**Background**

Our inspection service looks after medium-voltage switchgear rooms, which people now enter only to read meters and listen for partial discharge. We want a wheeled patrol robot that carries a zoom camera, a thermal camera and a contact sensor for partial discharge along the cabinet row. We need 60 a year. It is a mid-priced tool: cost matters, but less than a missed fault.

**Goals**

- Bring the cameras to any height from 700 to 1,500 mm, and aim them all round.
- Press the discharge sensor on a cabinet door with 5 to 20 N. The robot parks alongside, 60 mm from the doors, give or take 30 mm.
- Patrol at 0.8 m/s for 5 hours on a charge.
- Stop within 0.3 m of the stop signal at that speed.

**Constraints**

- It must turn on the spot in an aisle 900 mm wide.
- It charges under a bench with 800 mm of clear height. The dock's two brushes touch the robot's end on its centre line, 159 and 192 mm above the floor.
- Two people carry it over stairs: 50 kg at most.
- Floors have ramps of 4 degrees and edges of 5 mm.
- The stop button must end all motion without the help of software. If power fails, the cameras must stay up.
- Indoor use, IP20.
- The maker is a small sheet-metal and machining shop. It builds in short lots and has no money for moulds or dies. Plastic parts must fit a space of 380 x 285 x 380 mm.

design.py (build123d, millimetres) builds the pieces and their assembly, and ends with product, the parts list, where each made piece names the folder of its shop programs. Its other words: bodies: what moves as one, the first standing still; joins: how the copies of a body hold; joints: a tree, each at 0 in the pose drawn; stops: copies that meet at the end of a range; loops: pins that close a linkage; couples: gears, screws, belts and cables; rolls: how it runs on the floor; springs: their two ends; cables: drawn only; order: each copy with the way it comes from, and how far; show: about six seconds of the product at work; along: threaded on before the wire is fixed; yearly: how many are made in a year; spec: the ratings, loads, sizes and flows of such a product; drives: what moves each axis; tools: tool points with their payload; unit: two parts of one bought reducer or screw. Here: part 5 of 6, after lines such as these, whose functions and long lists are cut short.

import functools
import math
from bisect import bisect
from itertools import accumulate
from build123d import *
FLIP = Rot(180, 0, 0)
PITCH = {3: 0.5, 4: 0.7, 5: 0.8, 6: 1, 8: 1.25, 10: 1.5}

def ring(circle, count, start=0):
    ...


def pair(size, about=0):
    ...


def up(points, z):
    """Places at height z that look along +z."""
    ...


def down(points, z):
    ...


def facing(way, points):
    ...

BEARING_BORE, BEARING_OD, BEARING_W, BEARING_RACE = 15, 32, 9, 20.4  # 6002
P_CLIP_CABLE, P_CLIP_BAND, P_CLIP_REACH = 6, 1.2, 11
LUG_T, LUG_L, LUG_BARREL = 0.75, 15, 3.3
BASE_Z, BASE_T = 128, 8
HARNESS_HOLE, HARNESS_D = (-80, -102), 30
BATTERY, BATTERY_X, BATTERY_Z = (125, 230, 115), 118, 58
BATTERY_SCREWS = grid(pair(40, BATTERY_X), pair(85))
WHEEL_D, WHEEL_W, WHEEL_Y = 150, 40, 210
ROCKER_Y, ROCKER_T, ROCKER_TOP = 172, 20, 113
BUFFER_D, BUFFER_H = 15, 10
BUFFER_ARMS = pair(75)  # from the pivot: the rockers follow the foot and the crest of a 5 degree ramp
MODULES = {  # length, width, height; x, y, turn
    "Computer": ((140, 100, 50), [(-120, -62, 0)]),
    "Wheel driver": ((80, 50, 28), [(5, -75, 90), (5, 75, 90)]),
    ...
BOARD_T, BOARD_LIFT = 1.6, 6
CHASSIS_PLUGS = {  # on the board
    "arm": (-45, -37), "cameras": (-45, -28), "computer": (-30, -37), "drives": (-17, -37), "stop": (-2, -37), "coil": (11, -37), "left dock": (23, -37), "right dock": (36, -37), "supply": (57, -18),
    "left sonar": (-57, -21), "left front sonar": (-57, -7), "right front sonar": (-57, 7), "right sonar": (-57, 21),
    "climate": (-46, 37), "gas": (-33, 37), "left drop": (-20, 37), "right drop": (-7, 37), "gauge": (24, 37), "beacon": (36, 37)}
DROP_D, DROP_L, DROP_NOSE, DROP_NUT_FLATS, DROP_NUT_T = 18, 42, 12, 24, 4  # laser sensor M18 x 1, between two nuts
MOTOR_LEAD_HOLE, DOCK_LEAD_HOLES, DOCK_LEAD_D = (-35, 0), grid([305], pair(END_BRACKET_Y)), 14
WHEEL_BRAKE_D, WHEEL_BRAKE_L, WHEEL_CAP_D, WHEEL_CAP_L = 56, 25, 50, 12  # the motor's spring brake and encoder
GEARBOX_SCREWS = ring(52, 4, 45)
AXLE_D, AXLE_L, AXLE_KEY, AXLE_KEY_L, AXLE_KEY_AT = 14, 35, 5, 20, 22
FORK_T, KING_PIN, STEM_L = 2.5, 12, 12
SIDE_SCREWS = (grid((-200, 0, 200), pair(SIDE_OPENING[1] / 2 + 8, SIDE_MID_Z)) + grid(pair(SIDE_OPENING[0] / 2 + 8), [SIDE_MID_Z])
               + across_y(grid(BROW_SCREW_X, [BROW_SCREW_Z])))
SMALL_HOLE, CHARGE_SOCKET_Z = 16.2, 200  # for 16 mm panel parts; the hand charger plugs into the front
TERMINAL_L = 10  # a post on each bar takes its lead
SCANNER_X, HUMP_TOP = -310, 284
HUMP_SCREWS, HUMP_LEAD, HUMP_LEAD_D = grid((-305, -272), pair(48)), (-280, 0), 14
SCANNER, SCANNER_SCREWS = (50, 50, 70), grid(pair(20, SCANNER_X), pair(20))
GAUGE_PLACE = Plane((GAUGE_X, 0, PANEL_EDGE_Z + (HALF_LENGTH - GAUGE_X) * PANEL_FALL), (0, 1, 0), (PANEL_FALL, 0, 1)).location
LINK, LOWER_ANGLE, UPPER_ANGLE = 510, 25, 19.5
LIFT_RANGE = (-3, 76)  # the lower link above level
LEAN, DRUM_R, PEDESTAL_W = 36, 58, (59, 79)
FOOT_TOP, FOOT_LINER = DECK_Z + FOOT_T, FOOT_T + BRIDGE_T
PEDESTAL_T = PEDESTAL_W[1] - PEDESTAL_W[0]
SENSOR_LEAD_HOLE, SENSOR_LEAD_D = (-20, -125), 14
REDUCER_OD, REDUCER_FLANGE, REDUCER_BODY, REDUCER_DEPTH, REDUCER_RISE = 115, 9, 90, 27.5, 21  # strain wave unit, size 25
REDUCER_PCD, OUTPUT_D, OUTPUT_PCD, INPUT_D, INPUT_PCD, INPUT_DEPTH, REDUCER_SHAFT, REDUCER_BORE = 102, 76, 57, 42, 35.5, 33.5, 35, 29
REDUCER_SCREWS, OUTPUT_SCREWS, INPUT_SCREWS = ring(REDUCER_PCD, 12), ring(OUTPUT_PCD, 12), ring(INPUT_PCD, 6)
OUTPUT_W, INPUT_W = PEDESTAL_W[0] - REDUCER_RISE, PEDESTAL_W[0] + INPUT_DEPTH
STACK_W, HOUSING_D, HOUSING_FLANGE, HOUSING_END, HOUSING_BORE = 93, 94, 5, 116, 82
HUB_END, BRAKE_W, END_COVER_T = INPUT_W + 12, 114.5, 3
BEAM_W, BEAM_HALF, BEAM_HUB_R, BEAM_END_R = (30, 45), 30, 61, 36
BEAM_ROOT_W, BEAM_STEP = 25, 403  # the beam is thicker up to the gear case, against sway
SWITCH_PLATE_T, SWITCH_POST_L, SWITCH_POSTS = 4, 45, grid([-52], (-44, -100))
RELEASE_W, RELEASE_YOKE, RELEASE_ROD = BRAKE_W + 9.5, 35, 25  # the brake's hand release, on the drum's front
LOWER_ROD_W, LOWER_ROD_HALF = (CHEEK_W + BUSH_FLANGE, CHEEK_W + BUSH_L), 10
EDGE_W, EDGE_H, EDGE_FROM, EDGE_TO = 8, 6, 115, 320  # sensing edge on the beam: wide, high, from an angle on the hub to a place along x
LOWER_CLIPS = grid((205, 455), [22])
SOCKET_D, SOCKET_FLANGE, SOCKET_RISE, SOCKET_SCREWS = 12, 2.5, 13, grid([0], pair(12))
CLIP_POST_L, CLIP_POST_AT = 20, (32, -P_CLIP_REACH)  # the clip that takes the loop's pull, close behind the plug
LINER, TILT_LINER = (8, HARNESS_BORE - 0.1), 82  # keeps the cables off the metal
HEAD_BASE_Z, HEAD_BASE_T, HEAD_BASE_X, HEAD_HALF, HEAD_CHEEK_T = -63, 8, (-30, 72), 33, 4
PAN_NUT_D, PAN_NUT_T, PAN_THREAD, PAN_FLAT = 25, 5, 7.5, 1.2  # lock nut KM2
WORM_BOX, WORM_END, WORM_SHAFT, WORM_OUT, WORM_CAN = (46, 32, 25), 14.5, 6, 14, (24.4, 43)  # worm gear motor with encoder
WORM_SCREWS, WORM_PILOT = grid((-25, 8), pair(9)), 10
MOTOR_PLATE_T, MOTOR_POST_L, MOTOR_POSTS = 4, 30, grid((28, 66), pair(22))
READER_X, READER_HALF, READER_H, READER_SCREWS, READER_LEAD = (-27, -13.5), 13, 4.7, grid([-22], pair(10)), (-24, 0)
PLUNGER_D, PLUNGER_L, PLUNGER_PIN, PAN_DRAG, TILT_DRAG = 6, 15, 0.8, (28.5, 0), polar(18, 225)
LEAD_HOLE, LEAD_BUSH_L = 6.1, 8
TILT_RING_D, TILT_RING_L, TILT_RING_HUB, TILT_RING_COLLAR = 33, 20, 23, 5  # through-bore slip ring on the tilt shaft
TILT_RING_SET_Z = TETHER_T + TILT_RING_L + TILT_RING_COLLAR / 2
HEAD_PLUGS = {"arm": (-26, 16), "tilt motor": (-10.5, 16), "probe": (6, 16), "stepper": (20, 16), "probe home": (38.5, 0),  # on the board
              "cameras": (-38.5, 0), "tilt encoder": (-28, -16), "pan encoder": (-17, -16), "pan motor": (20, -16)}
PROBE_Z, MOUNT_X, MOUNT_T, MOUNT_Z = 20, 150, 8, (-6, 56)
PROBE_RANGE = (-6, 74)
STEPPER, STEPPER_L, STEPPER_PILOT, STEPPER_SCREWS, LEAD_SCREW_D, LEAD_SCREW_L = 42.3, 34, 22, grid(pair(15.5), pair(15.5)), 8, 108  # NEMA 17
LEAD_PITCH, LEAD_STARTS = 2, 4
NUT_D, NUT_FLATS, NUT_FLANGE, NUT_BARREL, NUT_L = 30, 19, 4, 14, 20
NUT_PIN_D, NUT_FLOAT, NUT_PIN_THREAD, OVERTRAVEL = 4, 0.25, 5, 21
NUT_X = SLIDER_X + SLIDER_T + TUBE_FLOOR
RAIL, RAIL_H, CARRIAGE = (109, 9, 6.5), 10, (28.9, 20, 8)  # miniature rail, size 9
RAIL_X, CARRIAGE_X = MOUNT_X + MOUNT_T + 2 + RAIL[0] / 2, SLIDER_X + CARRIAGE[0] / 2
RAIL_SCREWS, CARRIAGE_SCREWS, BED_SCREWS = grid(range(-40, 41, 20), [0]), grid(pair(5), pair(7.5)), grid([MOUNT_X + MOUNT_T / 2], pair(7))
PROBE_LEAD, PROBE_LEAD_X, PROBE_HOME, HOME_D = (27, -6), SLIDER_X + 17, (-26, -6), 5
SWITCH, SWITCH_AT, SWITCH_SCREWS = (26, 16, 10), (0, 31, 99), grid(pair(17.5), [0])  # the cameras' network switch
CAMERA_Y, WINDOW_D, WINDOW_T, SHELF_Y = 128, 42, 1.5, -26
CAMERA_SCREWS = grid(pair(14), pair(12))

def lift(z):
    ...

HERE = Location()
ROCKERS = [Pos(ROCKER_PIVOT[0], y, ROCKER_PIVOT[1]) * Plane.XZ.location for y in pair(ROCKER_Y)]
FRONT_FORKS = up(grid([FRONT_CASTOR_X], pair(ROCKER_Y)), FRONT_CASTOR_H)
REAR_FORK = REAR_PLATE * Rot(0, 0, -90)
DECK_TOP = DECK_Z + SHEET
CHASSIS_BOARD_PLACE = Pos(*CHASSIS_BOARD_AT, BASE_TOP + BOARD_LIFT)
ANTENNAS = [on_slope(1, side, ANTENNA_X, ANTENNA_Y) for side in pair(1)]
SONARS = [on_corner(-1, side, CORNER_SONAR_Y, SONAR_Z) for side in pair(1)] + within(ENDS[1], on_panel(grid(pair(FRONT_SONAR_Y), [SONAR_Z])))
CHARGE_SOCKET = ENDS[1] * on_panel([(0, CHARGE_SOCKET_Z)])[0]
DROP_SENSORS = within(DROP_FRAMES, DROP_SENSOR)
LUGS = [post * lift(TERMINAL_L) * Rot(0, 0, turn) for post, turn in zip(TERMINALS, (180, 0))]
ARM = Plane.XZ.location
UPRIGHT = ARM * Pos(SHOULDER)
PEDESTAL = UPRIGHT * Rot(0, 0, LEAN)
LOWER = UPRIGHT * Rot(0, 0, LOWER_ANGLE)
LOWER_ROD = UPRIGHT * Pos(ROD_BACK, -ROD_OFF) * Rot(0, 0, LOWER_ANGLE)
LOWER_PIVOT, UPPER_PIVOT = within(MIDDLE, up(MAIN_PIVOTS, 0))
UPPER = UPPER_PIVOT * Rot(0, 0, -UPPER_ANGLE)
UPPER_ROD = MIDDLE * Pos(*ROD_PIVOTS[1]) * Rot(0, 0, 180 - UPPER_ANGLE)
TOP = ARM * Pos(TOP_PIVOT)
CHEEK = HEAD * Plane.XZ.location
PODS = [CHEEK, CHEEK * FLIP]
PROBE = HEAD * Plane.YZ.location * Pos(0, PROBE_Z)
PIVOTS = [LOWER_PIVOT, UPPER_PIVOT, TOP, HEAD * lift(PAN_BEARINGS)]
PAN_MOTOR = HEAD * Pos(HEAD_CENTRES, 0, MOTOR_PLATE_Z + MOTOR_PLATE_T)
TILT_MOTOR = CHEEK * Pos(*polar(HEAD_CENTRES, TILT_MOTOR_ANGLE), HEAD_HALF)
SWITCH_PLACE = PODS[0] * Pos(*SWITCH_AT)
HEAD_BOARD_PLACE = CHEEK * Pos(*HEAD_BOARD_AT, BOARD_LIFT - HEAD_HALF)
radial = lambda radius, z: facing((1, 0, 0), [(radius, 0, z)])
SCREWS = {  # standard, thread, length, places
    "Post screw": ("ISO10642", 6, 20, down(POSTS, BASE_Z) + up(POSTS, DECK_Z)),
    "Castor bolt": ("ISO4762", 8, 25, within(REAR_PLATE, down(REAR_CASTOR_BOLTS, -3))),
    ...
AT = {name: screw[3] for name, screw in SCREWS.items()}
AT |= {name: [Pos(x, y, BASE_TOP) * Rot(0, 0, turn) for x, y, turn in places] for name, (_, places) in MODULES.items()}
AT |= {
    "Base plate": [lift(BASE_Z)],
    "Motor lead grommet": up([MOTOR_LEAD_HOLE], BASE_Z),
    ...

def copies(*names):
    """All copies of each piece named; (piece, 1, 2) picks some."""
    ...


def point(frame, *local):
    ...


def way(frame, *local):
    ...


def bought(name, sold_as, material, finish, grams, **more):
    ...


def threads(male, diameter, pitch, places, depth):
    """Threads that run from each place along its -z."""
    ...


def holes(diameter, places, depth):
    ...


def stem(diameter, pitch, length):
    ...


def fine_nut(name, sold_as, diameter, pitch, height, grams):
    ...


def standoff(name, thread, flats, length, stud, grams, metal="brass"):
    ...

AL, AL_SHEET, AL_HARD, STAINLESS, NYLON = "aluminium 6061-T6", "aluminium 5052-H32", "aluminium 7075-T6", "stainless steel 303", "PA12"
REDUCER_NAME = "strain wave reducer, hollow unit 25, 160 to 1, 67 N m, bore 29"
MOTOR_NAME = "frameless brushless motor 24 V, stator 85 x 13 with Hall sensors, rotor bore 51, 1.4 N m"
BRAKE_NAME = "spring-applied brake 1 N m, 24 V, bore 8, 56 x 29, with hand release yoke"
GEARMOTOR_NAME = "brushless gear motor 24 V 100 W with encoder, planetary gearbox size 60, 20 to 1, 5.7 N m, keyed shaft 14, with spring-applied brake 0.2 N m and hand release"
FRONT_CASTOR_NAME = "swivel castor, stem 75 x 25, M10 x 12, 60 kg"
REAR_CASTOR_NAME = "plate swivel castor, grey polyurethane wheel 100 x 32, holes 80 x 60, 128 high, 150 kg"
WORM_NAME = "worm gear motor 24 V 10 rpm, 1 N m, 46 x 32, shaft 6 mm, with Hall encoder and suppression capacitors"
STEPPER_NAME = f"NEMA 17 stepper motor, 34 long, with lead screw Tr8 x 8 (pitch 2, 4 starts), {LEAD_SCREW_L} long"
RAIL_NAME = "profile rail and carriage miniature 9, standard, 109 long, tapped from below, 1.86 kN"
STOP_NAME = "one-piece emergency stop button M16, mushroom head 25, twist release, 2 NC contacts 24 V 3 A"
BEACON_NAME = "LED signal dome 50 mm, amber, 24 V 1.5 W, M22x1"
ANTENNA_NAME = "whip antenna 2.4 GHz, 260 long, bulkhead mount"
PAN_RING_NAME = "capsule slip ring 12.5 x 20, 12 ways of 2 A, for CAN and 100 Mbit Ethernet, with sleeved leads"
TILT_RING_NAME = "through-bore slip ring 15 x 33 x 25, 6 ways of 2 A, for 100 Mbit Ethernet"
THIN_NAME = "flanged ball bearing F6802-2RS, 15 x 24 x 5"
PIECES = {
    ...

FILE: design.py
    **{name: {"bought": f"{standard} {'' if standard == 'TAPPING' else 'M'}{thread}x{length}"} for name, (standard, thread, length, _) in SCREWS.items()},
    "Castor washer": {"bought": "ISO7089 M8"}, "Castor nut": {"bought": "ISO7040 M8"}, "Block nut": {"bought": "ISO7040 M6"}, "Block washer": {"bought": "ISO7089 M6"},
    "Rod washer": {"bought": "ISO7089 M4", "finish": "blackened steel"},
    "Foot dowel": {"bought": "ISO2338 6x20"}, "Lower gear dowel": {"bought": "ISO2338 5x30"}, "Upper gear dowel": {"bought": "ISO2338 5x40"},
    "Bearing outer ring": {"bought": "BEARING 6002"}, "Bearing inner ring": {"bought": "BEARING 6002"}, "Encoder magnet": {"bought": "MAGNET 6x2.5"},
    **bought("Tilt bearing outer ring", THIN_NAME, "bearing steel", "steel", 5), **bought("Tilt bearing inner ring", THIN_NAME, "bearing steel", "steel", 3),
    **bought("Shim", "shim ring 15 x 21 x 1, steel, DIN 988", "steel", "steel", 1.3),
    **bought("Wheel washer", "penny washer M5, 20 x 1.2", "steel", "zinc steel", 2.8),
    **bought("Rocker bush", "flanged composite bush 12 x 14 x 9, flange 20", "steel, bronze and PTFE", "steel", 4),
    **bought("Rod bush", "flanged composite bush 10 x 12 x 9, flange 18", "steel, bronze and PTFE", "steel", 3.4),
    **bought("Rocker circlip", "shaft circlip DIN 471 12 x 1, groove 11.5 x 1.1", "spring steel", "blackened steel", 0.5, flexible=True),
    **bought("Rod circlip", "shaft circlip DIN 471 10 x 1, groove 9.6 x 1.1", "spring steel", "blackened steel", 0.4, flexible=True),
    **bought("Brake key", "parallel key DIN6885 A 2 x 2 x 8, steel C45", "steel C45", "steel", 0.25),
    **bought("Cable clip", "black nylon cable clamp for 6 mm, one M4 screw", "pa6", "black plastic", 0.65),
    **bought("Rocker buffer", "rubber foot with stud 15 x 10, M4 x 10, 9 kg", "rubber", "black rubber", 4, threads=stem(4, PITCH[4], 10)),
    **bought("Stop buffer", "self-adhesive polyurethane pad 9 x 13 x 2, 95 Shore A", "TPU", "black rubber", 0.3),
    **bought("Motor lead grommet", "cable grommet, groove 30 x 8, bore 24, NBR", "rubber NBR", "black rubber", 4.6),
    **bought("Dock lead grommet", "cable grommet, groove 14 x 8, bore 8, NBR", "rubber NBR", "black rubber", 1.9),
    **bought("Harness sleeve", "split rubber sleeve 6 x 9 x 7, NBR", "rubber NBR", "black rubber", 0.3),
    **bought("Foot liner", f"nylon tube 30 x 27, {FOOT_LINER} long", NYLON, "black plastic", 2.7),
    **bought("Pedestal liner", f"nylon tube 14 x 11, {PEDESTAL_T} long", NYLON, "black plastic", 1.1),
    **bought("Ring terminal", "insulated crimp lug for M3 and 1.5 mm2, 18 long", "copper, tinned", "tin", 0.5),
    **bought("Clutch lining", "friction disc 34 x 15.3 x 1, dry, coefficient 0.3", "bakelite", "brown plastic", 1.2),
    **bought("Disc spring", "disc spring DIN 2093 C, 31.5 x 16.3 x 0.8, 690 N", "spring steel 51CrV4", "blackened steel", 3.6, flexible=True),
    **bought("Pan nut", "slotted lock nut KM2, M15x1, 25 x 5, with locking patch", "steel", "steel", 11, threads=threads(False, BEARING_BORE, 1, [lift(PAN_NUT_T)], PAN_NUT_T)),
    **bought("Deck grommet", "cable grommet, groove 14 x 2, bore 8, NBR", "rubber NBR", "black rubber", 1.3),
    **bought("Tilt liner", f"nylon tube 10 x 8, {TILT_LINER} long", NYLON, "white plastic", 2.3),
    **bought("Lead bush", f"nylon tube 6 x 4, {LEAD_BUSH_L} long", NYLON, "black plastic", 0.1),
    **standoff("Board standoff", 3, 5.5, BOARD_LIFT, 6, 1.3), **standoff("Terminal post", 3, 5.5, TERMINAL_L, 6, 2.2),
    **standoff("Motor post", 4, 7, MOTOR_POST_L, 8, 3.5, "aluminium"), **standoff("Switch post", 4, 7, SWITCH_POST_L, 8, 16.4), **standoff("Clip post", 4, 7, CLIP_POST_L, 8, 2.4, "aluminium"),
    **fine_nut("Sensor nut", "hex lock nut M12x1, 15 across flats, 2.5 high", 12, 1, 2.5, 1.7), **fine_nut("Stop nut", "hex lock nut M16x1, 19 across flats, 2.5 high", 16, 1, 2.5, 2.4),
    **fine_nut("Panel nut", "hex lock nut M22x1, 26 across flats, 2.5 high", 22, 1, 2.5, 4.4), **fine_nut("Antenna nut", "thin panel nut M6x0.75, hexagon 8, 2 thick, brass", 6, 0.75, 2, 0.5),
    **fine_nut("Limit switch nut", "thin panel nut M8x1, hexagon 13, 4 thick, brass", 8, 1, 4, 3.3), **fine_nut("Socket nut", "hex lock nut M16x1, 19 across flats, 2.5 high", 16, 1, 2.5, 2.4),
    **fine_nut("Home sensor nut", "thin panel nut M5x0.5, hexagon 7, 2.5 thick, brass", HOME_D, 0.5, 2.5, 0.5),
    **fine_nut("Drop sensor nut", "thin panel nut M18x1, hexagon 24, 4 thick, brass", DROP_D, 1, DROP_NUT_T, 8.3),

    **bought("Battery", "lithium iron phosphate battery 25.6 V 20 Ah with protection board, thermistor, coulomb counter, RS485 and a charge port that wakes it", "aluminium case, cells", "#2a4a8a plastic", 4800,
             threads=holes(5, down([(x - BATTERY_X, y) for x, y in BATTERY_SCREWS], 0), 8)),
    **bought("Computer", "fanless embedded computer 12 V 25 W with inertial sensor, CAN and RS485", "aluminium", "dark grey paint", 850),
    **bought("Wheel driver", "brushless servo driver 24 V 10 A, 20 A peak, CAN, with safe torque off and a brake output that has its own supply", "aluminium", "black paint", 150),
    **bought("Lift driver", "brushless servo driver 24 V 15 A, 30 A peak, CAN, with safe torque off, a brake output that has its own supply, and inputs for encoder, limit switches and sensing edge",
             "aluminium", "black paint", 230),
    **bought("Router", "industrial wireless router with Ethernet switch, 12 V 5 W", "aluminium", "dark grey paint", 220),
    **bought("Converter", "DC-DC converter 24 V to 12 V 8 A", "aluminium", "aluminium", 200),
    **bought("Contactor", "DC contactor 50 A with mirror contact, coil 24 V 2 W", "pa6", "black plastic", 180),
    **bought("Safety relay", "two-channel safety relay module 24 V 2 W, category 3, four contacts 6 A, opens in 20 ms, with feedback loop", "pa6", "yellow plastic", 160),
    **bought("Charge module", "ideal diode module 40 V 10 A, two inputs, with fuse 7.5 A", "aluminium", "aluminium", 35),
    **bought("Charge socket", "round panel socket M16, 2 poles, 7 A, keyed, with cap", "zinc alloy", "nickel", 12, threads=stem(16, 1, 12)),
    **bought("Fuse holder", "fuse block with blade fuses 20 A, 5 A, 4 A and 3 A", "pa6", "black plastic", 45),
    **bought("Gas sensor", "ozone and SF6 gas sensor module 5 V", "ABS", "white plastic", 15),
    **bought("Climate sensor", "temperature and humidity sensor module 5 V", "ABS", "white plastic", 10),
    **bought("Wheel gearmotor", GEARMOTOR_NAME, "steel and aluminium", "black paint", 2030, threads=holes(5, up(GEARBOX_SCREWS, 0), 12)),
    **bought("Wheel gearmotor shaft", GEARMOTOR_NAME, "steel", "steel", 60, threads=holes(5, [lift(AXLE_L)], 14)),
    **bought("Drive wheel", "drive wheel 150 x 40, polyurethane on aluminium, bore 14 with keyway", "polyurethane on aluminium", "light grey", 780),
    **bought("Front castor head", FRONT_CASTOR_NAME, "zinc steel", "zinc steel", 60, threads=threads(True, 10, 1.5, [lift(STEM_L)], STEM_L)),
    **bought("Front castor fork", FRONT_CASTOR_NAME, "zinc steel", "zinc steel", 118), **bought("Front castor wheel", FRONT_CASTOR_NAME, "rubber", "light grey", 101),
    **bought("Rear castor plate", REAR_CASTOR_NAME, "zinc steel", "zinc steel", 295), **bought("Rear castor fork", REAR_CASTOR_NAME, "zinc steel", "zinc steel", 205),
    **bought("Rear castor wheel", REAR_CASTOR_NAME, "rubber", "light grey", 198),
    **bought("Optical sensor", "photoelectric sensor M12, 24 V, with socket", "nickel-plated brass", "dark grey plastic", 18, threads=stem(12, 1, 30)),
    **bought("Drop sensor", "laser time-of-flight sensor M18 x 42, class 1, 1.5 m on 6% black, 20 ms, 24 V 0.7 W, PNP output, with socket", "nickel-plated brass", "dark grey plastic", 35,
             threads=stem(DROP_D, 1, DROP_L)),
    **bought("Sonar", "ultrasonic range sensor M22, 5 V, with socket", "ABS", "black plastic", 12, threads=stem(22, 1, 16)),
    **bought("Power button", "flat metal push button 22 mm, latching, 24 V 3 A", "stainless steel", "stainless steel", 40, threads=stem(22, 1, 28)),
    **bought("Beacon base", BEACON_NAME, "ABS", "black plastic", 25, threads=stem(22, 1, 14)), **bought("Beacon dome", BEACON_NAME, "PC", "#ffc070 plastic", 15),
    **bought("Emergency stop body", STOP_NAME, "pa6", "grey plastic", 10, threads=stem(16, 1, 10)), **bought("Emergency stop button", STOP_NAME, "pa6", "red plastic", 6),
    **bought("Charge gauge", "LED charge gauge strip 55 x 8, 24 V, self-adhesive", "PC", "white plastic", 2),
    **bought("Antenna base", ANTENNA_NAME, "brass", "brass", 40, threads=stem(6, 0.75, 9)), **bought("Antenna whip", ANTENNA_NAME, "steel", "black paint", 20),
    **bought("Laser scanner", "laser range scanner 270 degrees, 10 m, 12 V 4 W, Ethernet", "aluminium and PC", "black plastic", 130,
             threads=holes(3, down([(x - SCANNER_X, y) for x, y in SCANNER_SCREWS], 0), 6)),
    **bought("Reducer housing", REDUCER_NAME, "alloy steel", "blackened steel", 1428),
    **bought("Reducer output", REDUCER_NAME, "bearing steel", "steel", 420, threads=holes(4, up(OUTPUT_SCREWS, REDUCER_RISE), 6)),
    **bought("Reducer input", REDUCER_NAME, "alloy steel", "steel", 200, threads=holes(3, down(INPUT_SCREWS, -INPUT_DEPTH), 4.5)),
    **bought("Lift stator", MOTOR_NAME, "laminated silicon steel, copper", "copper", 335), **bought("Lift rotor", MOTOR_NAME, "steel ring with neodymium magnets", "nickel", 120),
    **bought("Brake body", BRAKE_NAME, "mild steel S235", "zinc steel", 310, threads=holes(4, facing((-1, 0, 0), [(-RELEASE_YOKE, 0, RELEASE_W - BRAKE_W)]), 8)),
    **bought("Release lever", "screw-in hand release lever M4, 35 long, with knob", "mild steel S235", "blackened steel", 14, threads=stem(4, PITCH[4], 6)),
    **bought("Brake disc", BRAKE_NAME, "steel hub, aluminium disc with linings", "black", 25),
    **bought("Motor encoder", "absolute multi-turn magnetic encoder module 14 bit, without battery, 56 round, 5 V", "FR4", "green", 8),
    **bought("Limit switch", "inductive limit switch M8 x 30, 24 V", "stainless steel", "stainless steel", 8, threads=stem(8, 1, 30)),
    **bought("Sensing edge", "miniature safety edge 8 x 6, self-adhesive, with 8.2 k end resistor and lead, 24 V", "TPE", "black rubber", 17),
    **bought("Worm motor", WORM_NAME, "zinc alloy", "zinc", 155, threads=holes(3, up(WORM_SCREWS, 0), 5)), **bought("Worm motor shaft", WORM_NAME, "steel", "steel", 8.6),
    **bought("Pan slip ring stator", PAN_RING_NAME, "aluminium", "aluminium", 6), **bought("Pan slip ring rotor", PAN_RING_NAME, "gold-plated brass and resin", "black plastic", 2),
    **bought("Neck socket", "flanged panel connector M12x1, 12 poles, screened, IEC 61076-2-101", "zinc alloy", "nickel", 11, threads=threads(True, SOCKET_D, 1, [lift(SOCKET_RISE)], 9)),
    **bought("Harness plug", "angled cable connector M12x1, 12 poles, screened, moulded on, IEC 61076-2-101", "TPU and brass", "black plastic", 12,
             threads=threads(False, SOCKET_D, 1, [lift(SOCKET_RISE)], 7)),
    **bought("Tilt slip ring stator", TILT_RING_NAME, "aluminium", "black paint", 22),
    **bought("Tilt slip ring rotor", TILT_RING_NAME, "aluminium", "aluminium", 16, threads=holes(3, radial(TILT_RING_HUB / 2, TILT_RING_SET_Z), 4)),
    **bought("Network switch", "miniature Ethernet switch, 3 ports, 100 Mbit, 24 V 0.5 W, with the supply passed on to each port", "ABS", "black plastic", 8),
    **bought("Pan encoder ring", "magnetic code ring 20 x 38 x 2, two tracks, axial", "stainless steel with rubber magnet", "dark grey plastic", 9),
    **bought("Tilt encoder ring", "magnetic code ring 15 x 38 x 2, two tracks, axial", "stainless steel with rubber magnet", "dark grey plastic", 10),
    **bought("Encoder read head", "absolute magnetic encoder read head 16 bit, 5 V, PWM output, gap 0.3", "aluminium", "black paint", 4, threads=holes(3, down(READER_SCREWS, 0), READER_H)),
    **bought("Drag plunger", "spring plunger M6 x 15 with acetal pin, stroke 2, 7 to 19 N, with locking patch", "stainless steel", "stainless steel", 2.2,
             threads=threads(True, PLUNGER_D, PITCH[PLUNGER_D], [lift(-PLUNGER_PIN)], PLUNGER_L)),
    **bought("Home sensor", "optical home sensor M5 x 25, 24 V", "stainless steel", "stainless steel", 3, threads=stem(HOME_D, 0.5, 25)),
    **bought("Probe stepper", STEPPER_NAME, "aluminium and laminated steel", "black paint", 214, threads=holes(3, up(STEPPER_SCREWS, 0), 4.5)),
    **bought("Lead screw", STEPPER_NAME, "stainless steel 304", "steel", 41, threads=threads(True, LEAD_SCREW_D, LEAD_PITCH, [lift(LEAD_SCREW_L)], LEAD_SCREW_L - 3)),
    **bought("Lead nut", "flanged acetal nut Tr8 x 8 (pitch 2, 4 starts), body 14 x 20, flange 30 with flats, four holes 4.5 on 22", "acetal (POM)", "white plastic", 5,
             threads=threads(False, LEAD_SCREW_D, LEAD_PITCH, [lift(NUT_FLANGE)], NUT_L)),
    **bought("Long shoulder screw", "shoulder screw, shoulder 4 x 50, thread M3, with locking patch", "stainless steel", "stainless steel", 6, threads=stem(3, PITCH[3], NUT_PIN_THREAD)),
    **bought("Short shoulder screw", "shoulder screw, shoulder 4 x 25, thread M3, with locking patch", "stainless steel", "stainless steel", 3.6, threads=stem(3, PITCH[3], NUT_PIN_THREAD)),
    **bought("Probe rail", RAIL_NAME, "bearing steel", "steel", 41, threads=holes(3, down(RAIL_SCREWS, 0), 5)),
    **bought("Probe carriage", RAIL_NAME, "bearing steel", "steel", 16, threads=holes(3, up(CARRIAGE_SCREWS, RAIL_H), 3)),
    **bought("Discharge sensor", "partial discharge sensor 40 x 20, TEV and ultrasonic, sprung face with contact switch, 5 V", "ABS", "black plastic", 35),
    **bought("Zoom camera", "network zoom camera module 10x with LED ring fill light, 24 V 5 W", "aluminium and glass", "black paint", 150,
             threads=holes(3, facing((0, -1, 0), [(x, SHELF_Y, z) for x, z in CAMERA_SCREWS]), 5)),
    **bought("Thermal camera", "network thermal camera module 384 x 288, 24 V 2 W", "aluminium and germanium", "black paint", 95,
             threads=holes(3, facing((0, -1, 0), [(x, SHELF_Y, z) for x, z in CAMERA_SCREWS]), 5)),
    **bought("Camera window", "glass window 42 x 1.5, coated", "glass", "clear", 5),
}

BODIES = {"chassis": copies("Base plate")}
for k, side in ((1, "left"), (2, "right")):
    BODIES |= {
        f"{side} rocker": copies(("Rocker", k), ("Rocker bush", 2 * k - 1, 2 * k), ("Wheel gearmotor", k), ("Gearbox screw", *range(4 * k - 3, 4 * k + 1)), ("Front castor head", k),
                                 ("Spring seat screw", k, k + 2)),
        f"{side} wheel": copies(("Drive wheel", k), ("Wheel gearmotor shaft", k), ("Wheel washer", k), ("Wheel screw, thread lock", k)),
        f"{side} castor": copies(("Front castor fork", k)), f"{side} castor wheel": copies(("Front castor wheel", k))}
BODIES |= {
    "rear castor": copies("Rear castor fork"), "rear castor wheel": copies("Rear castor wheel"),
    "lift rotor": copies("Reducer input", "Rotor hub", "Lift rotor", "Rotor screw, thread lock", "Brake key", "Brake disc", "Encoder magnet"),
    "lower link": copies("Lower beam", "Reducer output", "Output screw, thread lock", "Flag screw, thread lock", "Lower cheek", "Lower spacer", "Sensing edge",
                         "Beam spacer screw", "Cheek spacer screw", "Near cover", "Near cover screw", "Far cover", "Far cover screw", ("Cable clip", 1, 2), ("Clip screw", 1, 2),
                         ("Sector gear", 1), "Lower gear screw", "Lower gear dowel", "Lower shaft", ("Bearing inner ring", 1, 2), ("Bearing sleeve", 1), ("Shim", 1, 2),
                         ("Shaft washer", 1), ("Shaft screw, thread lock", 1)),
    "lower rod": copies("Lower rod", ("Rod bush", 1, 2)),
    "elbow": copies("Middle plate", ("Bearing outer ring", 1, 2, 3, 4), "Short stud", ("Stud screw, thread lock", 2), ("Rod circlip", 2), ("Rod bush", 3, 4), "Gear case", "Elbow cover",
                    "Elbow cover screw"),
    "upper link": copies("Upper near cheek", "Upper far cheek", "Hub spacer", ("Sector gear", 2), "Upper gear screw", "Upper gear dowel", "Upper spacer", "Upper spacer screw",
                         "Upper trim", "Trim screw", ("Cable clip", 3, 4), ("Clip screw", 3, 4), "Upper shaft", "Top shaft", ("Bearing inner ring", 3, 4, 5, 6),
                         ("Bearing sleeve", 2, 3), ("Shim", 3, 4, 5, 6), ("Shaft washer", 2, 3), ("Shaft screw, thread lock", 2, 3)),
    "upper rod": copies("Upper rod", "Rod pin", "Rod washer", "Rod screw, thread lock"),
    "neck": copies("Top plate", ("Bearing outer ring", 5, 6), ("Rod bush", 5, 6), "Neck flange", "Column screw, thread lock", "Neck screw", "Pan shaft", ("Bearing inner ring", 7, 8),
                   "Pan slip ring stator", "Pan ring set screw, thread lock", "Neck socket", "Socket screw", "Harness plug", "Clip post", ("Cable clip", 5), ("Clip screw", 5), "Pan encoder ring",
                   ("Bearing sleeve", 4), "Pan gear", "Clutch lining", "Clutch plate", "Disc spring", "Pan nut"),  # the gear slips in its clutch above 3.5 N m
    "head": copies("Head base", ("Bearing outer ring", 7, 8), "Head cheek", "Head cheek screw", "Motor post", "Motor plate", "Motor plate screw", "Worm motor", "Worm motor screw",
                   "Lead guide", "Guide screw", "Pan slip ring rotor", "Tilt slip ring stator", "Tether screw",
                   "Encoder read head", "Pan reader screw", "Tilt reader screw", "Drag plunger",
                   "Home sensor", "Home sensor nut", ("Lead bush", 2, 3, 4), "Tilt bearing outer ring", "Head board", ("Board standoff", 5, 6, 7, 8), ("Board screw", 5, 6, 7, 8), "Probe mount", "Mount screw", "Probe stepper",
                   "Stepper screw", "Rail bed", "Probe rail", "Rail screw", "Rail stop screw, thread lock", "Upper shell", "Lower shell", "Belly screw", "Shell screw", "Bezel"),
    "pan pinion": copies(("Worm motor shaft", 1), ("Pinion", 1), ("Pinion set screw, thread lock", 1)),
    "tilt pinion": copies(("Worm motor shaft", 2), ("Pinion", 2), ("Pinion set screw, thread lock", 2)),
    "pods": copies("Tilt shaft", "Tilt bearing inner ring", "Tilt gear", "Gear set screw, thread lock", "Pod hub", "Hub set screw, thread lock", "Pod collar", "Pod screw", "Camera bracket",
                   "Zoom camera", "Thermal camera", "Camera screw", "Pod shell", "Collar screw", "Camera window", "Tilt liner",
                   "Tilt slip ring rotor", "Tilt ring set screw, thread lock", "Network switch", "Switch screw", "Tilt encoder ring"),
    "lead screw": copies("Lead screw"),
    "probe": copies("Probe tube", ("Lead bush", 1), "Discharge sensor", "Slider", "Tube screw", "Probe carriage", "Carriage screw, thread lock", "Long shoulder screw", "Short shoulder screw",
                    "Probe spring"),
    "lead nut": copies("Lead nut"),
}


def joined(kind, ones, others):
    """Pairs the copies off in turn; one copy on the right takes all on the left."""
    ones, others = copies(ones), copies(others)
    return [[one, others[k * len(others) // len(ones)], kind] for k, one in enumerate(ones)]


JOINS = [
    *joined("weld", ("Shell frame", 1), "Left shell band"), *joined("weld", ("Shell wall", 1), "Left shell band"),  # TIG, stitched and dressed
    *joined("weld", ("Shell frame", 2), "Right shell band"), *joined("weld", ("Shell wall", 2), "Right shell band"),
    *joined("press", "Rocker bush", "Rocker"), *joined("press", ("Foot dowel", 1, 2), "Bridge plate"), *joined("press", ("Foot dowel", 3, 4), "Pedestal plate"),
    *joined("press", "Long stud", "Pedestal plate"), *joined("press", "Short stud", "Middle plate"),
    *joined("press", ("Rod bush", 1, 2), "Lower rod"), *joined("press", ("Rod bush", 3, 4), "Middle plate"), *joined("press", ("Rod bush", 5, 6), "Top plate"),
    *joined("press", ("Bearing outer ring", 1, 2, 3, 4), "Middle plate"), *joined("press", ("Bearing outer ring", 5, 6), "Top plate"),
    *joined("press", ("Bearing outer ring", 7, 8), "Head base"), *joined("press", "Tilt bearing outer ring", "Head cheek"),
    *joined("press", "Lower gear dowel", ("Sector gear", 1)), *joined("press", "Upper gear dowel", ("Sector gear", 2)),
    *joined("snap", "Rocker circlip", "Rocker pin"), *joined("snap", ("Rod circlip", 1), "Long stud"), *joined("snap", ("Rod circlip", 2), "Short stud"),
    *joined("glue", "Lift stator", "Motor housing"), *joined("glue", "Lift rotor", "Rotor hub"), *joined("glue", "Encoder magnet", "Rotor hub"),
    *joined("glue", "Stop buffer", "Stop ring"), *joined("glue", "Charge gauge", "Rear panel"), *joined("glue", "Discharge sensor", "Probe tube"),
    *joined("glue", "Camera window", ("Pod shell", 1)), *joined("glue", "Tilt liner", "Tilt shaft"), *joined("glue", "Sensing edge", "Lower beam"),
    *joined("glue", "Pan encoder ring", "Pan shaft"), *joined("glue", "Tilt encoder ring", "Tilt shaft"),
    *joined("glue", ("Lead bush", 1), "Probe tube"), *joined("glue", ("Lead bush", 2), "Probe mount"),
    *joined("glue", ("Lead bush", 3), "Head base"), *joined("glue", ("Lead bush", 4), ("Head cheek", 2)),
    *joined("glue", "Foot liner", "Foot"), *joined("glue", "Pedestal liner", "Pedestal plate"), *joined("glue", "Harness duct", "Shroud"), *joined("glue", "Harness sleeve", "Harness duct"),
]


def hinge(name, on, moves, frame, span=None, **more):
    return {"name": name, "type": "hinge", "on": on, "moves": moves, "at": point(frame, 0, 0, 0), "axis": way(frame), **({"range": list(span)} if span else {}), **more}


RAISE = [end - LOWER_ANGLE for end in LIFT_RANGE]
AGAINST = [-end for end in RAISE[::-1]]
ROCK = [round(math.degrees(math.atan((BASE_Z - BUFFER_H - ROCKER_TOP) / (arm + math.copysign(BUFFER_D / 2 - 1.5, arm)))), 1) for arm in BUFFER_ARMS]

# The lift ends where its controller stops it; past each end come a limit switch and then two buffers of the stop ring.
# Below 5 degrees it creeps at 2 degrees a second and sinks by its weight alone; if the sensing edge is pressed, it stops and rises.
# Pan and tilt turn without end on slip rings, and their absolute encoders need no home mark.
JOINTS = [joint for k, side in enumerate(("left", "right")) for joint in (
    hinge(f"{side} rocker", "chassis", f"{side} rocker", ROCKERS[k], ROCK, holds_by="load"),  # the floor sets it, under its wheel and its castor
    hinge(f"{side} wheel", f"{side} rocker", f"{side} wheel", Pos(0, pair(WHEEL_Y)[k], WHEEL_D / 2) * ARM),
    hinge(f"{side} castor", f"{side} rocker", f"{side} castor", FRONT_FORKS[k]),
    hinge(f"{side} castor wheel", f"{side} castor", f"{side} castor wheel", AT["Front castor wheel"][k]))] + [
    hinge("rear castor", "chassis", "rear castor", REAR_FORK),
    hinge("rear castor wheel", "rear castor", "rear castor wheel", AT["Rear castor wheel"][0]),
    hinge("lift", "chassis", "lower link", UPRIGHT * lift(OUTPUT_W), RAISE),
    hinge("lift rotor", "chassis", "lift rotor", UPRIGHT * lift(STACK_W)),
    hinge("lower rod", "chassis", "lower rod", LOWER_ROD * lift(sum(LOWER_ROD_W) / 2), RAISE),
    hinge("lower elbow", "lower link", "elbow", LOWER_PIVOT, AGAINST),
    hinge("upper elbow", "elbow", "upper link", UPPER_PIVOT, AGAINST),
    hinge("upper rod", "elbow", "upper rod", UPPER_ROD, AGAINST),
    hinge("top pivot", "upper link", "neck", TOP, RAISE),
    hinge("pan", "neck", "head", PIVOTS[3]),
    hinge("pan pinion", "head", "pan pinion", PAN_MOTOR),
    hinge("tilt", "head", "pods", CHEEK),  # at 180 the cameras look along the probe
    hinge("tilt pinion", "head", "tilt pinion", TILT_MOTOR),
    {"name": "probe", "type": "slide", "on": "head", "moves": "probe", "at": point(PROBE, 0, 0, CARRIAGE_X), "axis": way(PROBE), "range": list(PROBE_RANGE)},
    {"name": "overtravel", "type": "slide", "on": "probe", "moves": "lead nut", "at": point(PROBE, 0, 0, NUT_X), "axis": way(PROBE), "range": [0, OVERTRAVEL]},
    hinge("lead screw", "head", "lead screw", PROBE * lift(MOUNT_X)),
]

ABOVE, BELOW, REAR, FRONT, NEAR, FAR = [0, 0, 1], [0, 0, -1], [1, 0, 0], [-1, 0, 0], [0, -1, 0], [0, 1, 0]


def put(coming, travel, *names):
    return [{"put": [name for name in names if name[0] == "@"] or copies(*names), "from": coming, "travel": travel}]


def first(*names):
    return [{"put": copies(*names)}]


def fit(name, *numbers, travel=None, with_=()):
    """Copies that come in along their own z, one step for each way; with_ names the other parts of the same unit."""
    steps = {}
    for k in numbers or range(1, len(AT[name]) + 1):
        steps.setdefault((*way(AT[name][k - 1]), k * bool(with_)), []).extend(f"{part}-{k}" for part in (name, *with_))
    return [{"put": together, "from": list(key[:3]), "travel": travel or (SCREWS[name][2] + 2 if name in SCREWS else 40)} for key, together in steps.items()]


def aside(name, coming, travel, *steps):
    return [{"group": name, "steps": sum(steps, [])}] + put(coming, travel, f"@{name}")


def some(k, count):
    """The k-th run of count copies."""
    return range(count * (k - 1) + 1, count * k + 1)


def bearings(k):
    return sum([fit("Bearing outer ring", 2 * k, with_=["Bearing inner ring"], travel=12), fit("Bearing sleeve", k, travel=18),
                fit("Bearing outer ring", 2 * k - 1, with_=["Bearing inner ring"], travel=12)], [])


def rocker_steps(k):
    out, inward = (NEAR, FAR) if k == 1 else (FAR, NEAR)
    return aside(f"rocker {k}", BELOW, 130, first(("Rocker", k)), fit("Rocker bush", *some(k, 2)), fit("Spring seat screw", k, k + 2, travel=35), fit("Rocker spring", k, k + 2),
                 put(BELOW, 20, ("Front castor head", k), ("Front castor fork", k), ("Front castor wheel", k)),
                 put(inward, 60, ("Wheel gearmotor", k), ("Wheel gearmotor shaft", k)), fit("Gearbox screw", *some(k, 4)),
                 put(out, 40, ("Drive wheel", k)), fit("Wheel washer", k), fit("Wheel screw, thread lock", k)) + fit("Rocker pin", k, travel=50) + fit("Rocker circlip", k, travel=6)


def shell_steps(k):
    out, inward = (NEAR, FAR) if k == 1 else (FAR, NEAR)
    return aside(f"shell {k}", out, 160, first(("Left shell band", "Right shell band")[k - 1]), put(BELOW, 240, ("Shell frame", k)), put(inward, 20, ("Shell wall", k)),
                 put(BELOW, 180, ("Side panel", k)), fit("Side frame screw", *some(k, len(SIDE_SCREWS))), fit("Sonar", k), fit("Panel nut", k, travel=18),
                 fit("Antenna base", k, with_=["Antenna whip"]), fit("Antenna nut", k, travel=10)) + fit("Side panel screw", *some(k, 4))


def pod_steps(k):
    """It stays open until its leads are plugged in."""
    out, camera = way(PODS[k - 1]), ("Zoom camera", "Thermal camera")[k - 1]
    switch = fit("Network switch", travel=70) + fit("Switch screw") if k == 1 else []
    return fit("Tilt liner", k, travel=85) + aside(f"pod {k}", out, 40, first(("Pod hub", k)), put(out, 20, ("Pod collar", k)), put(out, 80, ("Camera bracket", k)), fit("Pod screw", *some(k, 4)),
                 switch, put(out, 70, camera), fit("Camera screw", *some(k, 4))) + fit("Hub set screw, thread lock", k)


GEAR_SIDE, BOARD_SIDE, NOSE, TAIL = way(CHEEK), way(CHEEK, 0, 0, -1), way(PROBE), way(PROBE, 0, 0, -1)
HEAD_STEPS = [
    first("Head base"), bearings(4), fit("Lead bush", 3, travel=10), fit("Encoder read head", 1), fit("Pan reader screw"),
    aside("pan shaft", BELOW, 50, first("Pan shaft"), fit("Pan encoder ring", travel=60)),
    fit("Pan gear"), fit("Clutch lining"), fit("Clutch plate"), fit("Disc spring"), fit("Pan nut"), put(ABOVE, 20, ("Drag plunger", 1)), fit("Motor post"),
    aside("pan drive", ABOVE, 40, first("Motor plate"), put(ABOVE, 20, ("Worm motor", 1), ("Worm motor shaft", 1)), fit("Worm motor screw", *some(1, 4)),
          fit("Pinion", 1), fit("Pinion set screw, thread lock", 1)), fit("Motor plate screw"), fit("Lead guide", travel=70), fit("Guide screw"),
    aside("gear cheek", GEAR_SIDE, 50, first(("Head cheek", 1)), fit("Tilt bearing outer ring", 1, with_=["Tilt bearing inner ring"]),
          put(BOARD_SIDE, 20, ("Worm motor", 2), ("Worm motor shaft", 2)), fit("Worm motor screw", *some(2, 4)), fit("Pinion", 2), fit("Pinion set screw, thread lock", 2),
          put(BOARD_SIDE, 15, ("Drag plunger", 2))),
    aside("board cheek", BOARD_SIDE, 50, first(("Head cheek", 2)), fit("Tilt bearing outer ring", 2, with_=["Tilt bearing inner ring"]),
          fit("Lead bush", 4, travel=10), fit("Encoder read head", 2), fit("Tilt reader screw"),
          fit("Board standoff", *some(2, 4)), fit("Head board"), fit("Board screw", *some(2, 4)), fit("Tilt slip ring stator", with_=["Tilt slip ring rotor"]), fit("Tether screw")), fit("Head cheek screw"),
    aside("probe drive", NOSE, 60, first("Rail bed"), put(BELOW, 20, "Probe rail", "Probe carriage"), fit("Rail screw"), fit("Rail stop screw, thread lock"), put(BELOW, 20, "Slider"),
          fit("Carriage screw, thread lock"), put(NOSE, 130, "Probe tube"), fit("Tube screw"),
          *[fit(name, travel=130) for name in ("Lead nut", "Short shoulder screw", "Probe spring", "Long shoulder screw")], fit("Lead bush", 1, travel=10), fit("Discharge sensor"),
          aside("stepper", TAIL, 120, first("Probe mount"), put(TAIL, 120, "Probe stepper", "Lead screw"), fit("Stepper screw"), put(TAIL, 15, "Home sensor"),
                fit("Home sensor nut", travel=20), fit("Lead bush", 2, travel=10)),
          fit("Mount screw", 5, 6)), fit("Mount screw", *some(1, 4)),
    put(BOARD_SIDE, 180, "Tilt shaft"), fit("Tilt encoder ring", travel=50), put(GEAR_SIDE, 55, "Tilt gear"), fit("Gear set screw, thread lock", travel=70), fit("Tilt ring set screw, thread lock"),
    put(BELOW, 110, "Lower shell"), fit("Belly screw"), pod_steps(1), pod_steps(2),
    aside("neck", BELOW, 35, first("Top plate"), bearings(3), fit("Rod bush", 5, 6), fit("Pan slip ring stator", with_=["Pan slip ring rotor"]), fit("Pan ring set screw, thread lock"),
          fit("Neck socket"), fit("Socket screw"), fit("Neck flange"), fit("Column screw, thread lock")), fit("Neck screw"),
    # Every lead in the head is plugged in now, and only then are the shells closed.
    fit("Pod shell", travel=70), fit("Collar screw"), fit("Camera window"), put(NOSE, 20, "Bezel"), put(ABOVE, 130, "Upper shell"), fit("Shell screw", travel=110),
]

ORDER = sum([
    first("Base plate"), fit("Motor lead grommet", travel=14), fit("Dock lead grommet", travel=14), fit("Post"), fit("Post screw", *some(1, 4)), fit("Rocker buffer"),
    fit("Spring seat screw", *some(2, 4)), put(BELOW, 20, "Rear castor plate", "Rear castor fork", "Rear castor wheel"), fit("Castor bolt"), fit("Castor washer"), fit("Castor nut"),
    fit("Shell bracket"), fit("Shell bracket screw"), fit("End bracket"), fit("End bracket screw"),
    put(ABOVE, 30, "Corner guard"), fit("Corner guard screw"), fit("Wheel guard"), fit("Wheel guard screw"),
    put(BELOW, 20, "Drop bracket"), fit("Drop bracket screw"),
    *[aside(f"drop sensor {k}", way(DROP_SENSORS[k - 1]), 40, first(("Drop sensor", k)), fit("Drop sensor nut", k, travel=15)) + fit("Drop sensor nut", k + 2, travel=32) for k in (1, 2)],
    *[fit(name) for name in MODULES], fit("Module screw, nylon patch"), fit("Board standoff", *some(1, 4)), fit("Chassis board"), fit("Board screw", *some(1, 4)),
    put(BELOW, 20, "Rocker support"), fit("Support screw"), rocker_steps(1), rocker_steps(2),
    aside("battery", BELOW, 130, first("Battery tray"), put(ABOVE, 80, "Battery"), fit("Battery screw, thread lock")), fit("Tray screw, thread lock"),
    fit("Bridge plate"), fit("Post screw", *some(2, 4)), fit("Foot dowel", 1, 2),
    aside("rear panel", REAR, 60, first("Rear panel"), aside("contacts", REAR, 15, first("Contact block"), fit("Charging bar"), fit("Bar screw"), fit("Terminal post")),
          fit("Ring terminal"), fit("Terminal screw"),
          fit("Block washer"), fit("Block screw"), fit("Block nut"), fit("Optical sensor", 1, 2), fit("Sensor nut", 1, 2), fit("Charge gauge")),
    aside("front panel", FRONT, 60, first("Front panel"), fit("Sonar", 3, 4), fit("Panel nut", 3, 4), fit("Charge socket"), fit("Socket nut")), fit("Panel screw"),
    aside("deck", ABOVE, 50, first("Deck"), fit("Deck grommet", travel=10), aside("scanner", ABOVE, 20, first("Scanner hump"), fit("Laser scanner"), fit("Scanner screw")), fit("Hump screw"),
          fit("Power button"), fit("Beacon base", with_=["Beacon dome"]), fit("Panel nut", 5, 6), fit("Emergency stop body", with_=["Emergency stop button"]), fit("Stop nut")),
    fit("Deck screw"), fit("Hatch"), fit("Hatch screw"),
    aside("pedestal", ABOVE, 30, first("Pedestal plate"), fit("Long stud"), fit("Stud screw, thread lock", 1), fit("Foot dowel", 3, 4), fit("Pedestal liner"),
          put(BELOW, 20, "Foot"), fit("Pedestal bolt")), fit("Foot bolt"), fit("Foot liner", travel=25),
    put(FAR, 60, "Reducer housing", "Reducer output", "Reducer input"),
    aside("end stop", FAR, 20, first("Stop ring"), fit("Stop buffer", travel=5)), fit("Reducer screw"), fit("Stop lug screw"),
    aside("rotor", NEAR, 20, first("Rotor hub"), put(NEAR, 60, "Lift rotor"), fit("Brake key"), fit("Encoder magnet")), fit("Rotor screw, thread lock"),
    aside("stator", NEAR, 70, first("Motor housing"), put(FAR, 40, "Lift stator")), fit("Housing screw"), fit("End cover"), fit("End cover screw"),
    fit("Brake body", with_=["Brake disc"]), fit("Motor encoder"), fit("Brake screw"),
    put(NEAR, 60, "Pedestal cover"), put(NEAR, 80, "Shroud"), fit("Shroud screw"), fit("Release lever"),
    put(way(PEDESTAL, 1, 0, 0), 15, "Harness duct"), fit("Harness sleeve", travel=10), fit("Drum cap"), fit("Cap screw"),
    [{"put": copies("Foot cover"), "path": [[0, 0, 42], [200, 0, 0]]}], fit("Foot cover screw"),
    aside("lower link", FAR, 60, first("Lower beam"), put(FAR, 20, ("Sector gear", 1)), fit("Lower gear dowel"), fit("Lower gear screw"), put(FAR, 20, "Lower spacer"),
          fit("Beam spacer screw"), fit("Flag screw, thread lock"), fit("Cable clip", 1, 2), fit("Clip screw", 1, 2), put(NEAR, 70, "Lower shaft"), put(way(LOWER, 0, 1, 0), 20, "Sensing edge")),
    fit("Output screw, thread lock"), fit("Switch post"),
    aside("limit switches", FAR, 30, first("Switch plate"), fit("Limit switch"), fit("Limit switch nut")), fit("Switch plate screw"),
    aside("lower rod", FAR, 30, first("Lower rod"), fit("Rod bush", 1, 2)), fit("Rod circlip", 1, travel=6), put(FAR, 40, ("Shim", 1)),
    aside("elbow", FAR, 40, first("Middle plate"), bearings(1), bearings(2), fit("Short stud"), fit("Stud screw, thread lock", 2), fit("Rod bush", 3, 4)), fit("Rod circlip", 2, travel=6),
    fit("Shim", 2), put(FAR, 20, "Lower cheek"), fit("Cheek spacer screw"), fit("Shaft washer", 1), fit("Shaft screw, thread lock", 1),
    aside("upper link", NEAR, 60, first("Upper near cheek"), put(FAR, 20, "Hub spacer"), put(FAR, 20, ("Sector gear", 2)), fit("Upper gear dowel", travel=45), fit("Upper gear screw"),
          put(FAR, 20, "Upper spacer"), fit("Upper spacer screw", 1, 2), put(NEAR, 85, "Upper shaft", "Top shaft"), put(FAR, 40, ("Shim", 3, 5))),
    aside("head", FAR, 60, *HEAD_STEPS), fit("Shim", 4, 6),
    aside("far cheek", FAR, 30, first("Upper far cheek"), fit("Cable clip", 3, 4), fit("Clip screw", 3, 4)), fit("Upper spacer screw", 3, 4),
    fit("Shaft washer", 2, 3), fit("Shaft screw, thread lock", 2, 3),
    [{"put": copies("Gear case"), "path": [[-30, 0, 0], [-25, 0, 9], [-105, 0, 0]]}], put(REAR, 90, "Elbow cover"), fit("Elbow cover screw"),
    put(way(UPPER, 0, 1, 0), 30, "Upper trim"), fit("Trim screw"),
    fit("Rod pin", 1, 3), fit("Upper rod", 1), put(FAR, 20, ("Rod pin", 2)), fit("Upper rod", 2), fit("Rod washer", travel=10), fit("Rod screw, thread lock"),
    fit("Clip post"), fit("Harness plug"), fit("Cable clip", 5), fit("Clip screw", 5),
    fit("Near cover"), fit("Near cover screw"), put(FAR, 40, "Far cover"), fit("Far cover screw"), shell_steps(1), shell_steps(2),
], [])

BEND = 3.5  # a cable's bend radius, in diameters
LOOM = {"power": 204, "signal": 193, "sensor": 212}  # heights at which the chassis's cables run


def via(on, frame, *corners):
    return [(on, (frame * Pos(*corner)).position) for corner in corners]


def cable(diameter, *runs, finish="black rubber"):
    """A cable through the corners of its runs, with a bend at each."""
    corners = sum(runs, [])
    ways = [(b - a).normalized() for (_, a), (_, b) in zip(corners, corners[1:])]
    through = [(*corners[0], ways[0])]
    for (on, corner), before, after in zip(corners[1:], ways, ways[1:]):
        radius, half = BEND * diameter, math.radians(before.get_angle(after)) / 2
        reach, middle = radius * math.tan(half), corner + (after - before).normalized() * radius * (1 / math.cos(half) - 1)
        through += [(on, corner - before * reach, before), *[(on, middle, (before + after).normalized())] * (half > 0.4), (on, corner + after * reach, after)]
    through.append((*corners[-1], ways[-1]))
    return {"d": diameter, "finish": finish, "through": [[on, [round(v, 2) for v in at], [round(v, 3) for v in heading]] for on, at, heading in through]}


def socket(name, along=0, copy=1):
    """A module's socket, looking out."""
    _, width, height = MODULES[name][0]
    return AT[name][copy - 1] * Plane((along, width / 2 - 5, height / 2), z_dir=(0, 1, 0)).location


def rise(terminal, diameter, level):
    """From a terminal in the chassis to the level of the loom."""
    start, heading = terminal.position, Vector(way(terminal))
    out = [start] if abs(heading.Z) > 0.99 else [start, start + heading * (BEND * diameter + 5)]
    return [("chassis", at) for at in (*out, Vector(out[-1].X, out[-1].Y, level))]


def loom(diameter, level, start, end, *over, finish="black rubber"):
    return cable(diameter, rise(start, diameter, level), via("chassis", lift(level), *over), rise(end, diameter, level)[::-1], finish=finish)


def back(place, depth):
    """The rear end of a panel part."""
    return place * FLIP * lift(depth)


def wheel_way(k, across, y, lane, level):
    """Forward out of a wheel motor, in a loop that follows the rocker, and up through the base plate."""
    side, x = pair(1)[k], MOTOR_LEAD_HOLE[0] + lane[0]
    return (via(("left rocker", "right rocker")[k], lift(WHEEL_D / 2), (-across / 2, side * y), (-75, side * y))
            + via("chassis", HERE, (-75, side * lane[1], BASE_Z - 16), (x, side * lane[1], BASE_Z - 16), (x, side * lane[1], level)))


def scanner_way(lane, level):
    """From the scanner down through the deck."""
    return via("chassis", AT["Laser scanner"][0], (0, lane, 0), (0, lane, -15)) + via("chassis", Pos(*HUMP_LEAD), (0, lane, DECK_TOP + 14), (0, lane, level))


def pedestal_way(lane_x, lane_w, level):
    """From inside the pedestal down through the foot, in a lane of the hole."""
    x, y, z = HARNESS_HOLE[0] + lane_x, HARNESS_HOLE[1] - lane_w, FOOT_TOP + 8
    return via("chassis", Pos(x, y, z) * Rot(0, -LEAN, 0), (0, 0, 105), (0, 0, 0)) + via("chassis", HERE, (x, y, level))


def lift_lead(diameter, start, lane, along, level):
    return cable(diameter, start, pedestal_way(*lane, level), rise(socket("Lift driver", along), diameter, level)[::-1])


def pedestal_lane(k, w):
    """From the level w past the switches' posts, where it is tied, and along the pedestal through its hole."""
    beside, hole = (-66 - 3 * k, -42 - 3 * k), Vector(SENSOR_LEAD_HOLE) + ring(5, 3, 30)[k]
    return via("chassis", PEDESTAL, (*beside, w), (*beside, PEDESTAL_W[0] - 9), (hole.X, hole.Y, PEDESTAL_W[0] - 9), (hole.X, hole.Y, 92))


def limit_lead(k):
    return via("chassis", AT["Limit switch"][k], (0, 0, -30), (0, 0, -40)) + pedestal_lane(k, BEAM_ROOT_W - 45)


def edge_lead():
    """Out of the sensing edge's end, in a loop round the front of the hub."""
    r, w = BEAM_HUB_R + EDGE_H / 2, BEAM_ROOT_W + EDGE_W / 2
    return (via("lower link", LOWER * Rot(0, 0, EDGE_FROM), (r, 0, w), (r, 12, w), (r + 16, 50, w + 3))
            + via("chassis", PEDESTAL, (-106, -10, w + 5)) + pedestal_lane(2, w + 5))


def head_plug(name, w):
    """From the level w, between the cheeks, into a plug of the head's board."""
    return via("head", HEAD_BOARD_PLACE * Pos(*HEAD_PLUGS[name]), (0, 0, w + HEAD_HALF - BOARD_LIFT), (0, 0, BOARD_T))


def to_switch(lane):
    """Out of the tilt shaft, under the zoom camera and into a socket of the network switch."""
    return via("pods", PODS[0], (lane, 0, SWITCH_AT[2] + 4)) + via("pods", SWITCH_PLACE, (math.copysign(SWITCH[0] / 4, lane), 4 - SWITCH[1] / 2, 4))


PLUG = {name: CHASSIS_BOARD_PLACE * Pos(*at, BOARD_T) for name, at in CHASSIS_PLUGS.items()}
BATTERY_PLUG = {name: AT["Battery"][0] * Pos(*at, BATTERY[2] + 3) for name, at in (("load", (20, 80)), ("charge", (40, 80)), ("wake", (42, 92)), ("data", (30, 92)))}
POWER, SIGNAL, SENSOR = LOOM.values()
CLIP_N, CLIP_W = LOWER_CLIPS[0][1] + P_CLIP_REACH, P_CLIP_CABLE / 2 + P_CLIP_BAND
WORM_TAIL = WORM_END - WORM_BOX[0] - WORM_CAN[1]

# Rails. Battery 25.6 V, 30 A through its protection board, which the power button wakes.
#   Charging, 29.2 V, 5 A: the bars and the hand charger's socket feed the battery's charge port through the charge module, whose diodes keep both dead.
#   The charger's voltage alone wakes the protection board, so a flat battery charges in place, with the computer off.
#   Every supply cable carries its return beside its plus, to the minus bar of the fuse block; the battery's is 2 x 2.5 mm2, the charging leads are 1.5 mm2.
#   Drive rail, 24 V: fuse 20 A, contactor 50 A, then both wheel drivers (5.5 A, 13 A peak each) and the lift driver (3 A), in 2 x 1.5 mm2.
#   Control rail, 24 V: fuse 4 A, to the chassis board, in 2 x 0.75 mm2. The board makes 5 V, 0.5 A for its controller, the sonars and the air sensors.
#   12 V, 8 A from the converter, which has the 5 A fuse: computer, router and scanner, each on a lead of its own.
#   The battery reports charge, current and the charger's voltage to the computer over RS485.
# Stop circuit. The button's two contacts are the two channels of the safety relay, which shares the 3 A fuse with the brakes (1 A). Its four contacts open, without any firmware:
#   the supply of all three brake coils; the three drivers' safe torque off inputs; the contactor's coil, which a transistor on the chassis board also switches;
#   and the 24 V of the head's motors, which has a 2 A fuse on the board. The brakes never draw on the drive rail, so a coasting motor cannot hold them open.
#   The relay closes again only if the contactor's mirror contact shows it open, and the board then waits for a start command.
# Wheel drivers: each wheel motor with its encoder in one cable, its brake in a second. Lift driver: phases and Hall sensors, brake, multi-turn encoder, both limit switches, sensing edge.
# Chassis board: beacon, gauge, four sonars, two dock and two drop sensors, gas and climate sensor; CAN to the computer, the three drivers and the head.
# Arm harness, ten cores in one screen: 4 x 0.34 mm2 (24 V for motors, 24 V for logic and cameras with a 1.5 A fuse, two grounds) and three pairs of 0.08 mm2
#   (CAN, and one 100 Mbit Ethernet link). It plugs into the chassis board and the neck's socket, where the motors' supply and its ground take two poles each.
#   From there the pan slip ring leads to the head board. The service loops at shoulder, elbow and neck are each clipped at both ends.
# Video: both cameras plug into the network switch in the zoom pod. Its link and the pods' 24 V pass the tilt slip ring to the head board's camera plug;
#   tracks take the two pairs on to the arm plug, and on the chassis board from the arm plug to the router's lead.
# Head board: a bridge each for the pan and the tilt motor and two for the stepper (0.32 A), both motors' encoders, both read heads (5 V), the probe's home sensor,
#   the discharge sensor. There is no fan.
# Cables end in their sockets without plugs. Leads that pass a shaft are threaded with their contacts crimped on, and take their plug's housing afterwards
CABLES = [
    loom(6, POWER, BATTERY_PLUG["load"], socket("Fuse holder", -2), finish="red rubber"),
    loom(6, POWER, socket("Fuse holder", 16), socket("Contactor", 13), (195, 40), finish="red rubber"),
    loom(5, POWER, socket("Contactor", 5), socket("Wheel driver", 22, 1), finish="red rubber"),
    loom(5, POWER, socket("Contactor", -2), socket("Wheel driver", -22, 2), finish="red rubber"),
    loom(5, POWER, socket("Contactor", -9), socket("Lift driver", -27), (40, -60), finish="red rubber"),
    loom(4, SIGNAL, socket("Fuse holder", -17), socket("Converter", -20), finish="red rubber"),
    loom(4, SIGNAL, socket("Fuse holder", 7), PLUG["supply"], finish="red rubber"),
    loom(3, SIGNAL, socket("Converter", 5), socket("Computer", 40), (95, 95), finish="red rubber"),
    loom(3, SENSOR, socket("Converter", 20), socket("Router", -27), (80, 105), finish="red rubber"),
    cable(2.5, scanner_way(2.3, SIGNAL - 6), via("chassis", lift(SIGNAL - 6), (-205, 8), (45, 30)), rise(socket("Converter", 12), 2.5, SIGNAL - 6)[::-1], finish="red rubber"),
    loom(3, SIGNAL, BATTERY_PLUG["data"], socket("Computer", 20), (40, 20)),
    *[loom(3, level, lug * Plane.YZ.offset(LUG_L).location * Pos(0, LUG_BARREL / 2), socket("Charge module", along), finish=colour)
      for lug, level, along, colour in zip(LUGS, (POWER, SENSOR + 3), (14, 9), ("black rubber", "red rubber"))],
    cable(4.5, via("chassis", back(CHARGE_SOCKET, 12), (0, 0, 0), (0, 0, 20)), via("chassis", lift(CHARGE_SOCKET_Z), (-280, 20), (60, 20), (200, 45)),
          rise(socket("Charge module", 1), 4.5, CHARGE_SOCKET_Z)[::-1], finish="red rubber"),
    loom(4.5, POWER + 5, socket("Charge module", -8), BATTERY_PLUG["charge"], finish="red rubber"),
    cable(2.5, via("chassis", back(AT["Power button"][0], 28), (0, 0, 0), (0, 0, 12), (-22, 0, 12), (-42, -20, -6)), rise(BATTERY_PLUG["wake"], 2.5, SENSOR)[::-1]),
    loom(3, SIGNAL - 15, back(AT["Emergency stop body"][0], 34), socket("Safety relay", 28)),
    loom(3, SIGNAL - 10, socket("Safety relay", -20), PLUG["stop"], (20, 12)),
    loom(3, SIGNAL - 18, socket("Fuse holder", 11), socket("Safety relay", -28), finish="red rubber"),
    loom(2.5, SIGNAL - 4, socket("Contactor", 9), socket("Safety relay", 20)),
    *[loom(3, SIGNAL - 3, socket("Safety relay", along), driver, *over) for along, driver, over in
      ((4, socket("Wheel driver", -26, 1), []), (-12, socket("Wheel driver", -15, 2), []), (-4, socket("Lift driver", -9), [(-30, -40)]))],
    loom(3, SIGNAL, socket("Contactor", -15), PLUG["coil"], (30, -20)),
    loom(3, POWER - 4, back(AT["Beacon base"][0], 14), PLUG["beacon"]),
    loom(2.5, POWER, GAUGE_PLACE * FLIP, PLUG["gauge"], (120, 45)),
    *[cable(diameter, wheel_way(k, *lane, level), rise(socket("Wheel driver", pair(along)[k], k + 1), diameter, level)[::-1])
      for k in (0, 1) for diameter, lane, along, level in ((5, (WHEEL_CAP_D, 11, (0, 6)), 10, SIGNAL + 5), (2.5, (WHEEL_BRAKE_D, 26, (7, 4)), 2, SIGNAL - 2))],
    loom(3, SIGNAL, socket("Computer", -20), PLUG["computer"]), loom(3, SIGNAL, PLUG["drives"], socket("Lift driver", -20), (-150, -25)),
    loom(3, SENSOR, socket("Lift driver", -14), socket("Wheel driver", -20, 1)), loom(3, SIGNAL - 10, socket("Wheel driver", -8, 1), socket("Wheel driver", 20, 2)),
    loom(4, POWER, socket("Computer", -40), socket("Router", 10)), loom(4, SIGNAL - 10, PLUG["cameras"], socket("Router", -5)),
    cable(4, scanner_way(-1.5, SIGNAL), rise(socket("Router", 26), 4, SIGNAL)[::-1]),
    *[cable(2.5, via("chassis", place, (0, 0, -9), (0, 0, -50)), via("chassis", HERE, (100, pair(100)[k], SENSOR + 3)), rise(socket("Router", pair(3, -16)[k]), 2.5, SENSOR + 3)[::-1])
      for k, place in enumerate(ANTENNAS)],
    *[loom(2.5, POWER + 2 * k, back(place, 16), PLUG[name], *over) for k, (place, name, over) in
      enumerate(zip(SONARS, ("left sonar", "right sonar", "right front sonar", "left front sonar"), ([(-230, -40)], [], [], [])))],
